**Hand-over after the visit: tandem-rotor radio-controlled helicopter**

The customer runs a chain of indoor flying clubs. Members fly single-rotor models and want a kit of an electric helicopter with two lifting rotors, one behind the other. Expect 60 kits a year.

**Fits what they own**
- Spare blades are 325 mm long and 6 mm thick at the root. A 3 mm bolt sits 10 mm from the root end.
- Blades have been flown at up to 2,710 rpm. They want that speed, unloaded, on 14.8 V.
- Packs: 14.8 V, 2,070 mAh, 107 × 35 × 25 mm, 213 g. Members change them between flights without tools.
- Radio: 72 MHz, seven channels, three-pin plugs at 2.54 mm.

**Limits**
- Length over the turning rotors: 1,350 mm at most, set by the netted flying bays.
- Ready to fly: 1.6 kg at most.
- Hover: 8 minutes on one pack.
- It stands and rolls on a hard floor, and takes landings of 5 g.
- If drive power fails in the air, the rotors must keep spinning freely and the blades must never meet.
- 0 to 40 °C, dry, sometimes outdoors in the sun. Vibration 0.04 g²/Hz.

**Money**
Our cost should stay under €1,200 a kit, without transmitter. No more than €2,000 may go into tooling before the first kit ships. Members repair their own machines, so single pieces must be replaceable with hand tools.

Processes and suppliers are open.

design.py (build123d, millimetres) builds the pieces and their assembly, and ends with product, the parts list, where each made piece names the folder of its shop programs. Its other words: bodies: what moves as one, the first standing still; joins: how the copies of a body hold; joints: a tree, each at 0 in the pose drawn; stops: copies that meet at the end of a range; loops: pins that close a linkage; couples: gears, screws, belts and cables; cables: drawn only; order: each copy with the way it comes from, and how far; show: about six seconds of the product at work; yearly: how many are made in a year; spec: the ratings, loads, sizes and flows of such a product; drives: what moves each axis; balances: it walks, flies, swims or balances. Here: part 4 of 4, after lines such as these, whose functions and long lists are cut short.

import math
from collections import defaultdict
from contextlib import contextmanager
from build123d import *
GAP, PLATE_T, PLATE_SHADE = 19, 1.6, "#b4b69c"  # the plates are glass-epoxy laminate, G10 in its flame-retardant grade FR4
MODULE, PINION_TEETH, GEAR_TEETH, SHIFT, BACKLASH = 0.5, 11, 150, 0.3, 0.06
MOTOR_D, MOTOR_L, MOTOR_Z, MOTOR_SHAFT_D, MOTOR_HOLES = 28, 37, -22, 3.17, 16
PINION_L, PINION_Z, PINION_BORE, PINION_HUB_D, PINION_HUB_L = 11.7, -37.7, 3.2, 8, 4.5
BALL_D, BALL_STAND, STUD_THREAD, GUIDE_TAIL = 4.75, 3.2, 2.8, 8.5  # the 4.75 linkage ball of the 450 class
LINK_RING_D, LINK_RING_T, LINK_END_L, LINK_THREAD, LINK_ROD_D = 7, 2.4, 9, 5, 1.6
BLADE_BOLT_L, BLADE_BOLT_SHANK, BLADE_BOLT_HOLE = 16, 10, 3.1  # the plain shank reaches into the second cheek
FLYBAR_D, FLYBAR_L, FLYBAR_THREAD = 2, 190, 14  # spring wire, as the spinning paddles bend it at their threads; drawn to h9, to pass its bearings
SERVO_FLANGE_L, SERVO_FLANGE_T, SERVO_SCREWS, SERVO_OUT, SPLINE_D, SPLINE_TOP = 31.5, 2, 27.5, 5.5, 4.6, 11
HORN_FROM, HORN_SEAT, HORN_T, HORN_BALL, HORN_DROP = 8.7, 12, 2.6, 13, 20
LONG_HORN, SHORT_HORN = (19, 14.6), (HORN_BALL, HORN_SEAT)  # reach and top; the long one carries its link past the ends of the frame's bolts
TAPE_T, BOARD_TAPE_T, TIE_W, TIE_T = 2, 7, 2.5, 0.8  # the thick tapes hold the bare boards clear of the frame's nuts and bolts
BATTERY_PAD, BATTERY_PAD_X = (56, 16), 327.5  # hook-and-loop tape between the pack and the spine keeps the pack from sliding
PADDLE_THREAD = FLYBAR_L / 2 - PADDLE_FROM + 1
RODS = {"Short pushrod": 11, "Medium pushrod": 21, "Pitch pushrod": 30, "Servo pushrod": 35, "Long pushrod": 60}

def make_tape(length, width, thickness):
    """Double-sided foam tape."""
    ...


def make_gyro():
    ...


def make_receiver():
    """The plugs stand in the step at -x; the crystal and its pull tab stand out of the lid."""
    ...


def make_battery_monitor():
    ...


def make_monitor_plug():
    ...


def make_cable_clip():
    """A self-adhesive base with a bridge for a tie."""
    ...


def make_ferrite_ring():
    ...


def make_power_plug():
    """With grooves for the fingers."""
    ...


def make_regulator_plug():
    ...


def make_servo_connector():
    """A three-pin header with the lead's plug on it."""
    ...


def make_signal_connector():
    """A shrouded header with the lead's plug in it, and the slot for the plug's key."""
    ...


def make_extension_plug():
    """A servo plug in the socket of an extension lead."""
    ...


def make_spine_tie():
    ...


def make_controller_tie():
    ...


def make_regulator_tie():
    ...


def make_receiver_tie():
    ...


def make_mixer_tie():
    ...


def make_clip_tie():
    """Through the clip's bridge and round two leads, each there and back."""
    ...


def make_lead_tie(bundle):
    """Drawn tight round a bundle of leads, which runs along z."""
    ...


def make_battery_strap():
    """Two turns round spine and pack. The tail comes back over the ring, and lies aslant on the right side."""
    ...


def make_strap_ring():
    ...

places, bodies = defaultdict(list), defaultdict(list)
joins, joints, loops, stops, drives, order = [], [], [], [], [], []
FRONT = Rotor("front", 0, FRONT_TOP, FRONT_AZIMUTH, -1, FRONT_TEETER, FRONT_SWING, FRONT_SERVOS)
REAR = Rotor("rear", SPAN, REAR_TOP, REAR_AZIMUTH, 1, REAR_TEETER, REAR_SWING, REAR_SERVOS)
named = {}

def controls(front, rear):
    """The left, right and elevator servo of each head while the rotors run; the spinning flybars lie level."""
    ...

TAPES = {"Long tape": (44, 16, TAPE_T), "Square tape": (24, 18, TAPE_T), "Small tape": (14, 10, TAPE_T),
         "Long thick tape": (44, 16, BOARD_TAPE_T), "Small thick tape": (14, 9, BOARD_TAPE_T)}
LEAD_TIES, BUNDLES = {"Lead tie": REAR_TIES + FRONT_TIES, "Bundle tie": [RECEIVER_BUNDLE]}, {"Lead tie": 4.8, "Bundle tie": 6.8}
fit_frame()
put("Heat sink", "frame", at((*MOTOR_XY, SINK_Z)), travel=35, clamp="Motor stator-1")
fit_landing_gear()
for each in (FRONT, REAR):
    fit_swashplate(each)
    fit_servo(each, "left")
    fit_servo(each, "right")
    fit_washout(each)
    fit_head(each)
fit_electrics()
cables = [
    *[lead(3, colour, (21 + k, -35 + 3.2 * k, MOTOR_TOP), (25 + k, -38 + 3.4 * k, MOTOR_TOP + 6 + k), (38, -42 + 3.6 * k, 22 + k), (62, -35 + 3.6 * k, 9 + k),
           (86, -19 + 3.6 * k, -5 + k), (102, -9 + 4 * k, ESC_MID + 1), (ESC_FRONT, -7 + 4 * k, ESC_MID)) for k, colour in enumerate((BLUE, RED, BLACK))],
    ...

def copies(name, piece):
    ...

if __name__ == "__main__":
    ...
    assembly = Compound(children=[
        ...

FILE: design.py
        *copies("Gyro", make_gyro()),  # Gyro
        *copies("Receiver", make_receiver()),  # Receiver
        *copies("Battery monitor", make_battery_monitor()),  # Battery monitor
        *copies("Ferrite ring", make_ferrite_ring()),  # Ferrite ring
        *copies("Servo connector", make_servo_connector()),  # Servo connector
        *copies("Signal connector", make_signal_connector()),  # Signal connector
        *copies("Receiver plug", make_servo_connector()),  # Receiver plug
        *copies("Extension plug", make_extension_plug()),  # Extension plug
        *copies("Spine tie", make_spine_tie()),  # Spine tie
        *copies("Controller tie", make_controller_tie()),  # Controller tie
        *copies("Regulator tie", make_regulator_tie()),  # Regulator tie
        *copies("Receiver tie", make_receiver_tie()),  # Receiver tie
        *copies("Mixer tie", make_mixer_tie()),  # Mixer tie
        *copies("Clip tie", make_clip_tie()),  # Clip tie
        *copies("Lead tie", make_lead_tie(BUNDLES["Lead tie"])),  # Lead tie
        *copies("Bundle tie", make_lead_tie(BUNDLES["Bundle tie"])),  # Bundle tie
        *copies("Battery strap", make_battery_strap()),  # Battery strap
        *copies("Strap ring", make_strap_ring()),  # Strap ring
        *copies("Hook tape", make_tape(*BATTERY_PAD, TAPE_T / 2)),  # Hook tape
        *copies("Loop tape", make_tape(*BATTERY_PAD, TAPE_T / 2)),  # Loop tape
        *copies("Power plug", make_power_plug()),  # Power plug
        *copies("Regulator plug", make_regulator_plug()),  # Regulator plug
        *copies("Monitor plug", make_monitor_plug()),  # Monitor plug
        *copies("Cable clip", make_cable_clip()),  # Cable clip
    ])

ROD_THREAD = 4.5


def made(folder, material, finish, **words):
    return {"folder": folder, "material": material, "finish": finish, **words}


def bought(name, material, finish, grams, **words):
    return {"bought": name, "material": material, "finish": finish, "grams": grams, **words}


def thread(male, d, pitch, start, end):
    return {"male": male, "d": d, "pitch": pitch, "from": list(start), "to": list(end)}


def rod_threads(d, length, threaded):
    return [thread(True, d, {1.6: 0.35, 2: 0.4}[d], (0, 0, s * length / 2), (0, 0, s * (length / 2 - threaded))) for s in (-1, 1)]


def horn_thread(horn):
    return [thread(False, 2, 0.4, (HORN_BALL, 0, horn[1] - HORN_T), (HORN_BALL, 0, horn[1]))]


def flight(seconds, azimuth, front, rear):
    return {"move": {FRONT.body: azimuth, **controls(front, rear)}, "seconds": seconds, "steady": True}


product = {
    "name": "Tandem-rotor RC helicopter",
    "yearly": 60,
    "pieces": {
        "Front left plate": made("front_left_plate", "FR4", f"{PLATE_SHADE} plastic"),
        "Front right plate": made("front_right_plate", "FR4", f"{PLATE_SHADE} plastic"),
        "Rear left plate": made("rear_left_plate", "FR4", f"{PLATE_SHADE} plastic"),
        "Rear right plate": made("rear_right_plate", "FR4", f"{PLATE_SHADE} plastic"),
        "Support plate": made("support_plate", "FR4", f"{PLATE_SHADE} plastic"),
        "Leg plate": made("leg_plate", "FR4", f"{PLATE_SHADE} plastic"),
        "Front doubler": made("front_doubler", "FR4", f"{PLATE_SHADE} plastic"),
        "Rear doubler": made("rear_doubler", "FR4", f"{PLATE_SHADE} plastic"),
        "Spine": made("spine", "aluminium 6063-T6", "aluminium"),
        "Frame spacer": made("frame_spacer", "aluminium 6061-T6", "aluminium"),
        "Cross beam": made("cross_beam", "aluminium 6061-T6", "aluminium"),
        "Strut": made("strut", "aluminium 6061-T6", "aluminium"),
        "Axle": made("axle", "stainless steel 303", "stainless steel"),
        "Support sleeve": made("support_sleeve", "aluminium 6061-T6", "aluminium"),
        "Gear sleeve": made("gear_sleeve", "aluminium 6061-T6", "aluminium"),
        "Clutch hub": made("clutch_hub", "aluminium 6061-T6", "aluminium"),
        "Mast collar": made("mast_collar", "aluminium 6061-T6", "aluminium"),
        "Grip spacer": made("grip_spacer", "aluminium 6061-T6", "aluminium"),
        "Mast block": made("mast_block", "acetal (POM)", "black plastic"),
        "Shaft block": made("shaft_block", "acetal (POM)", "black plastic"),
        "Support block": made("support_block", "acetal (POM)", "black plastic"),
        "Strut mount": made("strut_mount", "acetal (POM)", "black plastic"),
        "Washout base": made("washout_base", "acetal (POM)", "black plastic"),
        "Anti-rotation bracket": made("anti_rotation_bracket", "ABS", "black plastic"),
        "Paddle": made("paddle", "ABS", "black plastic", threads=[thread(False, FLYBAR_D, 0.4, (0, 0, 0), (PADDLE_THREAD, 0, 0))]),
        "Root cuff": made("root_cuff", "FR4", "black plastic"),
        "Servo pad": made("servo_pad", "ABS", "black plastic"),
        "Main gear": made("main_gear", "acetal (POM)", "#6fa8e8 plastic"),
        "Front mast": made("front_mast", "alloy steel 42CrMo4", "steel"),
        "Rear mast": made("rear_mast", "alloy steel 42CrMo4", "steel"),
        "Spindle": made("spindle", "alloy steel 42CrMo4", "steel"),
        "Spacer ring": made("spacer_ring", "stainless steel 303", "stainless steel"),
        "Flybar control rod": made("flybar_control_rod", "stainless steel 303", "stainless steel"),
        "Clutch sleeve": made("clutch_sleeve", "bearing steel 100Cr6", "steel"),
        "Synchronizing shaft": made("synchronizing_shaft", "stainless steel 304", "stainless steel"),
        "Motor mount": made("motor_mount", "stainless steel 304", "stainless steel"),
        "Flybar": made("flybar", "spring steel", "blackened steel", threads=rod_threads(FLYBAR_D, FLYBAR_L, FLYBAR_THREAD)),
        "Pivot bush": made("pivot_bush", "brass C360", "brass"),
        "Seesaw spacer": made("seesaw_spacer", "brass C360", "brass"),
        "Slider bush": made("slider_bush", "phosphor bronze", "bronze"),
        "Swash inner ring": made("swash_inner_ring", "aluminium 6061-T6", "black anodised"),
        "Swash outer ring": made("swash_outer_ring", "aluminium 6061-T6", "black anodised"),
        "Washout arm": made("washout_arm", "aluminium 6061-T6", "black anodised"),
        "Washout link": made("washout_link", "acetal (POM)", "black plastic", flexible=True),
        "Mixing lever": made("mixing_lever", "aluminium 6061-T6", "black anodised"),
        "Rotor hub": made("rotor_hub", "aluminium 6061-T6", "black anodised"),
        "Head button": made("head_button", "aluminium 6061-T6", "black anodised"),
        "Blade grip": made("blade_grip", "aluminium 6061-T6", "black anodised"),
        "Seesaw": made("seesaw", "aluminium 6061-T6", "black anodised"),
        "Flybar arm": made("flybar_arm", "aluminium 6061-T6", "black anodised"),
        "Blade": made("blade", "spruce", "white paint"),
        "Blade weight": made("blade_weight", "brass C360", "brass"),
        "Blade bush": made("blade_bush", "brass C360", "brass"),
        "Mixer board": made("mixer_board", "FR4", "#1f7a35 plastic"),
        "Junction board": made("junction_board", "FR4", "#1f7a35 plastic"),
        **{name: made(name.lower().replace(" ", "_"), "stainless steel 304", "stainless steel", threads=rod_threads(LINK_ROD_D, length, ROD_THREAD)) for name, length in RODS.items()},
        **{name: made(name.lower().replace(" ", "_"), "foam", "white foam") for name in TAPES},
        "Cap screw M2x12": {"bought": "ISO4762 M2x12", "finish": "stainless steel"},
        "Cap screw M2x16": {"bought": "ISO4762 M2x16", "finish": "stainless steel"},
        "Cap screw M2x20": {"bought": "ISO4762 M2x20", "finish": "stainless steel"},
        "Button screw M2.5x28": {"bought": "ISO7380 M2.5x28", "finish": "stainless steel"},
        "Button screw M2.5x30": {"bought": "ISO7380 M2.5x30", "finish": "stainless steel"},
        "Blade bolt": bought("socket blade bolt M3x16, class 12.9, with 10 mm of plain shank", "steel", "blackened steel", 1.3, threads=[thread(True, 3, 0.5, (0, 0, -BLADE_BOLT_SHANK), (0, 0, -BLADE_BOLT_L))]),
        "Spindle screw, thread lock": {"bought": "ISO4762 M2x5"},
        "Motor screw, thread lock": {"bought": "ISO4762 M3x6"},
        "Pan screw M2x5, thread lock": {"bought": "ISO7045 M2x5", "finish": "stainless steel"},
        "Pan screw M2x8, thread lock": {"bought": "ISO7045 M2x8", "finish": "stainless steel"},
        "Pan screw M2x10": {"bought": "ISO7045 M2x10", "finish": "stainless steel"},
        "Horn screw": {"bought": "ISO7045 M2x5", "finish": "blackened steel"},
        "Seesaw screw, thread lock": bought("slotted pan screw with small head DIN 920 M2x6", "steel", "zinc steel", 0.2, threads=[thread(True, 2, 0.4, (0, 0, 0), (0, 0, -6))]),
        "Tapping screw": {"bought": "TAPPING 2.2x6.5"},
        "Set screw, thread lock": {"bought": "ISO4026 M3x3", "finish": "blackened steel"},
        "Lock nut M2": {"bought": "ISO10511 M2"},
        "Lock nut M2.5": {"bought": "ISO10511 M2.5"},
        "Lock nut M3": {"bought": "ISO10511 M3"},
        "Washer M2": {"bought": "ISO7089 M2"},
        "Washer M3": {"bought": "ISO7089 M3"},
        "Beam pin": {"bought": "ISO2338 2x12"},
        "Guide pin": {"bought": "ISO2338 1.5x18"},
        "Link pin": {"bought": "ISO2338 2x6", "finish": "stainless steel"},
        "Cuff pin": {"bought": "ISO2338 2x6", "finish": "blackened steel"},
        "Damper": {"bought": "ORING 3x2"},
        "Mast bearing outer ring": {"bought": "BEARING 685"},
        "Mast bearing inner ring": {"bought": "BEARING 685"},
        "Shaft bearing outer ring": bought("ball bearing MR105ZZ 5x10x4", "steel", "steel", 0.8),
        "Shaft bearing inner ring": bought("ball bearing MR105ZZ 5x10x4", "steel", "steel", 0.4),
        "Support bearing outer ring": bought("ball bearing MR128ZZ 8x12x3.5", "steel", "steel", 0.7),
        "Support bearing inner ring": bought("ball bearing MR128ZZ 8x12x3.5", "steel", "steel", 0.4),
        "Grip bearing outer ring": bought("ball bearing 693ZZ 3x8x4", "steel", "steel", 0.6),
        "Grip bearing inner ring": bought("ball bearing 693ZZ 3x8x4", "steel", "steel", 0.2),
        "Pivot bearing outer ring": bought("ball bearing MR52ZZ 2x5x2.5", "steel", "steel", 0.14),
        "Pivot bearing inner ring": bought("ball bearing MR52ZZ 2x5x2.5", "steel", "steel", 0.06),
        "Swashplate bearing outer ring": bought("ball bearing 6703ZZ 17x23x4", "steel", "steel", 2.6),
        "Swashplate bearing inner ring": bought("ball bearing 6703ZZ 17x23x4", "steel", "steel", 1.4),
        "Pivot race": bought("spherical plain bearing GE6C 6x14x6", "steel", "steel", 2.4),
        "Pivot ball": bought("spherical plain bearing GE6C 6x14x6", "steel", "chrome", 1.6),
        "Thrust bearing race": bought("thrust ball bearing F3-8M 3x8x3.5", "steel", "steel", 0.45),
        "Thrust bearing washer": bought("thrust ball bearing F3-8M 3x8x3.5", "steel", "steel", 0.25),
        "Thrust shim": bought("shim ring DIN 988 3x6x0.3", "steel", "steel", 0.05),
        "One-way bearing": bought("one-way roller clutch HF0612 6x10x12", "steel", "steel", 3),
        "Ball stud": bought("linkage ball stud 4.75 M2", "stainless steel", "chrome", 0.5, threads=[thread(True, 2, 0.4, (0, 0, 0), (0, 0, -STUD_THREAD))]),
        "Guide ball stud": bought("linkage ball stud 4.75 M2 with guide pin", "stainless steel", "chrome", 0.7, threads=[thread(True, 2, 0.4, (0, 0, 0), (0, 0, -STUD_THREAD))]),
        "Ball link": bought("snap-on ball link 4.75 M1.6", "PA6", "black plastic", 0.1, flexible=True, threads=[thread(False, LINK_ROD_D, 0.35, (LINK_END_L, 0, 0), (LINK_END_L - LINK_THREAD + 0.2, 0, 0))]),
        "Servo case": bought("micro servo HS-56 5 V 0.12 N m stall with potentiometer", "ABS", "black plastic", 10),
        "Servo output": bought("micro servo HS-56 5 V 0.12 N m stall with potentiometer", "PA6", "black plastic", 0.7, threads=[thread(False, 2, 0.4, (0, 0, SPLINE_TOP), (0, 0, 5))]),
        "Servo horn": bought("splined servo arm 19 mm", "PA6", "white plastic", 0.5, threads=horn_thread(LONG_HORN)),
        "Short servo horn": bought("splined servo arm 13 mm", "PA6", "white plastic", 0.3, threads=horn_thread(SHORT_HORN)),
        "Motor stator": bought("brushless motor 28 x 37, 2500 rpm/V 14.8 V 35 A 500 W, sensorless", "aluminium", "#1d7f8c anodised", 50, threads=[thread(False, 3, 0.5, (0, s * MOTOR_HOLES / 2, 0), (0, s * MOTOR_HOLES / 2, 5)) for s in (-1, 1)]),
        "Motor rotor": bought("brushless motor 28 x 37, 2500 rpm/V 14.8 V 35 A 500 W, sensorless", "steel", "steel", 25),
        "Pinion": bought("motor pinion, module 0.5, 11 teeth, bore 3.17, tapped M3", "brass", "brass", 2.6, threads=[thread(False, 3, 0.5, (PINION_HUB_D / 2, 0, PINION_HUB_L / 2), (PINION_BORE / 2, 0, PINION_HUB_L / 2))]),
        "Mitre gear": bought("stock mitre gear, acetal, module 1.5, 16 teeth, bore 10", "acetal (POM)", "white plastic", 4),
        "Nylon mitre gear": bought("stock mitre gear, nylon, module 1.5, 16 teeth, bore 10", "PA6", "white plastic", 3.2),
        "Heat sink": bought("clip-on finned heat sink for 28 mm motors", "aluminium", "#c8901e anodised", 10),
        "Wheel hub": bought("model aircraft wheel 25 x 7.6, bore 2.5", "PA6", "#b9c4d2 plastic", 0.7),
        "Tyre": bought("model aircraft wheel 25 x 7.6, bore 2.5", "rubber", "#6e6e70 rubber", 3),
        "Weight filler": bought("two-part epoxy resin", "resin", "white paint", 0.5),
        "Battery": bought("lithium-polymer battery 4S 14.8 V 2.07 Ah 25C with balance lead", "PVC", "black plastic", 213),
        "Speed controller": bought("brushless speed controller 14.8 V 35 A with governor and low-voltage cut-off", "PVC", "#26282c plastic", 32),
        "Regulator": bought("switching regulator 5 V 3.5 A", "PVC", "#a9c7b4 plastic", 14),
        "Gyro": bought("heading-hold rate gyro 5 V 30 mA", "ABS", "black plastic", 25),
        "Receiver": bought("72 MHz receiver 7 channels 5 V", "PC", "#1e46a0 plastic", 14),
        "Battery monitor": bought("lithium battery monitor 4S", "FR4", "#2f8a55 plastic", 3),
        "Ferrite ring": bought("ferrite ring 17 x 9 x 7", "ferrite", "#2b2426 plastic", 5),
        "Servo connector": bought("pin header with servo plug, 3 pins 2.54 mm 3 A", "PA6", "black plastic", 0.5),
        "Signal connector": bought("keyed header JST PH with its plug, 4 pins 2 mm 2 A", "PA6", "black plastic", 0.4),
        "Receiver plug": bought("servo plug, 3 pins 2.54 mm 3 A", "PA6", "black plastic", 0.3),
        "Extension plug": bought("servo plug and socket, 3 pins 2.54 mm 3 A", "PA6", "black plastic", 0.8),
        "Spine tie": bought("cable tie 2.5 x 150", "PA6", "black plastic", 0.3, flexible=True),
        "Controller tie": bought("cable tie 3 x 150", "PA6", "#ff5c7a plastic", 0.3, flexible=True),
        "Regulator tie": bought("cable tie 3 x 150", "PA6", "#e6ee3c plastic", 0.3, flexible=True),
        "Receiver tie": bought("cable tie 2.5 x 150", "PA6", "black plastic", 0.3, flexible=True),
        "Mixer tie": bought("cable tie 2.5 x 150", "PA6", "black plastic", 0.3, flexible=True),
        "Clip tie": bought("cable tie 2.5 x 150", "PA6", "black plastic", 0.1, flexible=True),
        "Lead tie": bought("cable tie 2.5 x 150", "PA6", "black plastic", 0.1, flexible=True),
        "Bundle tie": bought("cable tie 2.5 x 150", "PA6", "black plastic", 0.1, flexible=True),
        "Battery strap": bought("hook-and-loop strap 21 x 400 with ring", "fabric", "black fabric", 4, flexible=True),
        "Strap ring": bought("hook-and-loop strap 21 x 400 with ring", "acetal (POM)", "#2c2e33 plastic", 0.4),
        "Hook tape": bought("self-adhesive hook-and-loop tape 16 x 56", "fabric", "black fabric", 0.4),
        "Loop tape": bought("self-adhesive hook-and-loop tape 16 x 56", "fabric", "black fabric", 0.4),
        "Power plug": bought("polarized two-pole power plug 60 A", "PA6", "#e8322a plastic", 3),
        "Regulator plug": bought("two-pole BEC plug and socket 5 A", "PA6", "#e8322a plastic", 0.6),
        "Monitor plug": bought("balance socket with its plug, 5 pins 2.5 mm", "PA6", "white plastic", 0.8),
        "Cable clip": bought("self-adhesive cable tie mount 12 x 12", "PA6", "white plastic", 0.3),
    },
    "bodies": dict(bodies),
    "joins": joins,
    "joints": joints,
    "loops": loops,
    "stops": stops,
    "couples": [
        {"follows": "motor", "drive": FRONT.body, "ratio": -GEAR_TEETH / PINION_TEETH, "between": ["Pinion-1", "Main gear-1"]},
        {"follows": "synchronizing shaft", "drive": FRONT.body, "ratio": -1, "between": [named["front shaft gear"], named["front mast gear"]]},
        {"follows": REAR.body, "drive": "synchronizing shaft", "ratio": 1, "between": [named["rear mast gear"], named["rear shaft gear"]]},
    ],
    "drives": drives,
    "balances": True,
    "cables": cables,
    "order": order,
    "show": [
        flight(2, 144, (45, 45, 45), (45, 45, 45)),
        flight(1, 216, (24, 24, 24), (38, 38, 38)),
        flight(1, 288, (38, 22, 30), (22, 38, 30)),
        flight(1, 360, (0, 0, 0), (0, 0, 0)),
    ],
    "spec": {"grams": 1250, "volts": 14.8, "watts": 210, "run_hours": 0.133, "rpm": 2710, "g2_per_hz": 0.04, "celsius": [0, 40]},
}
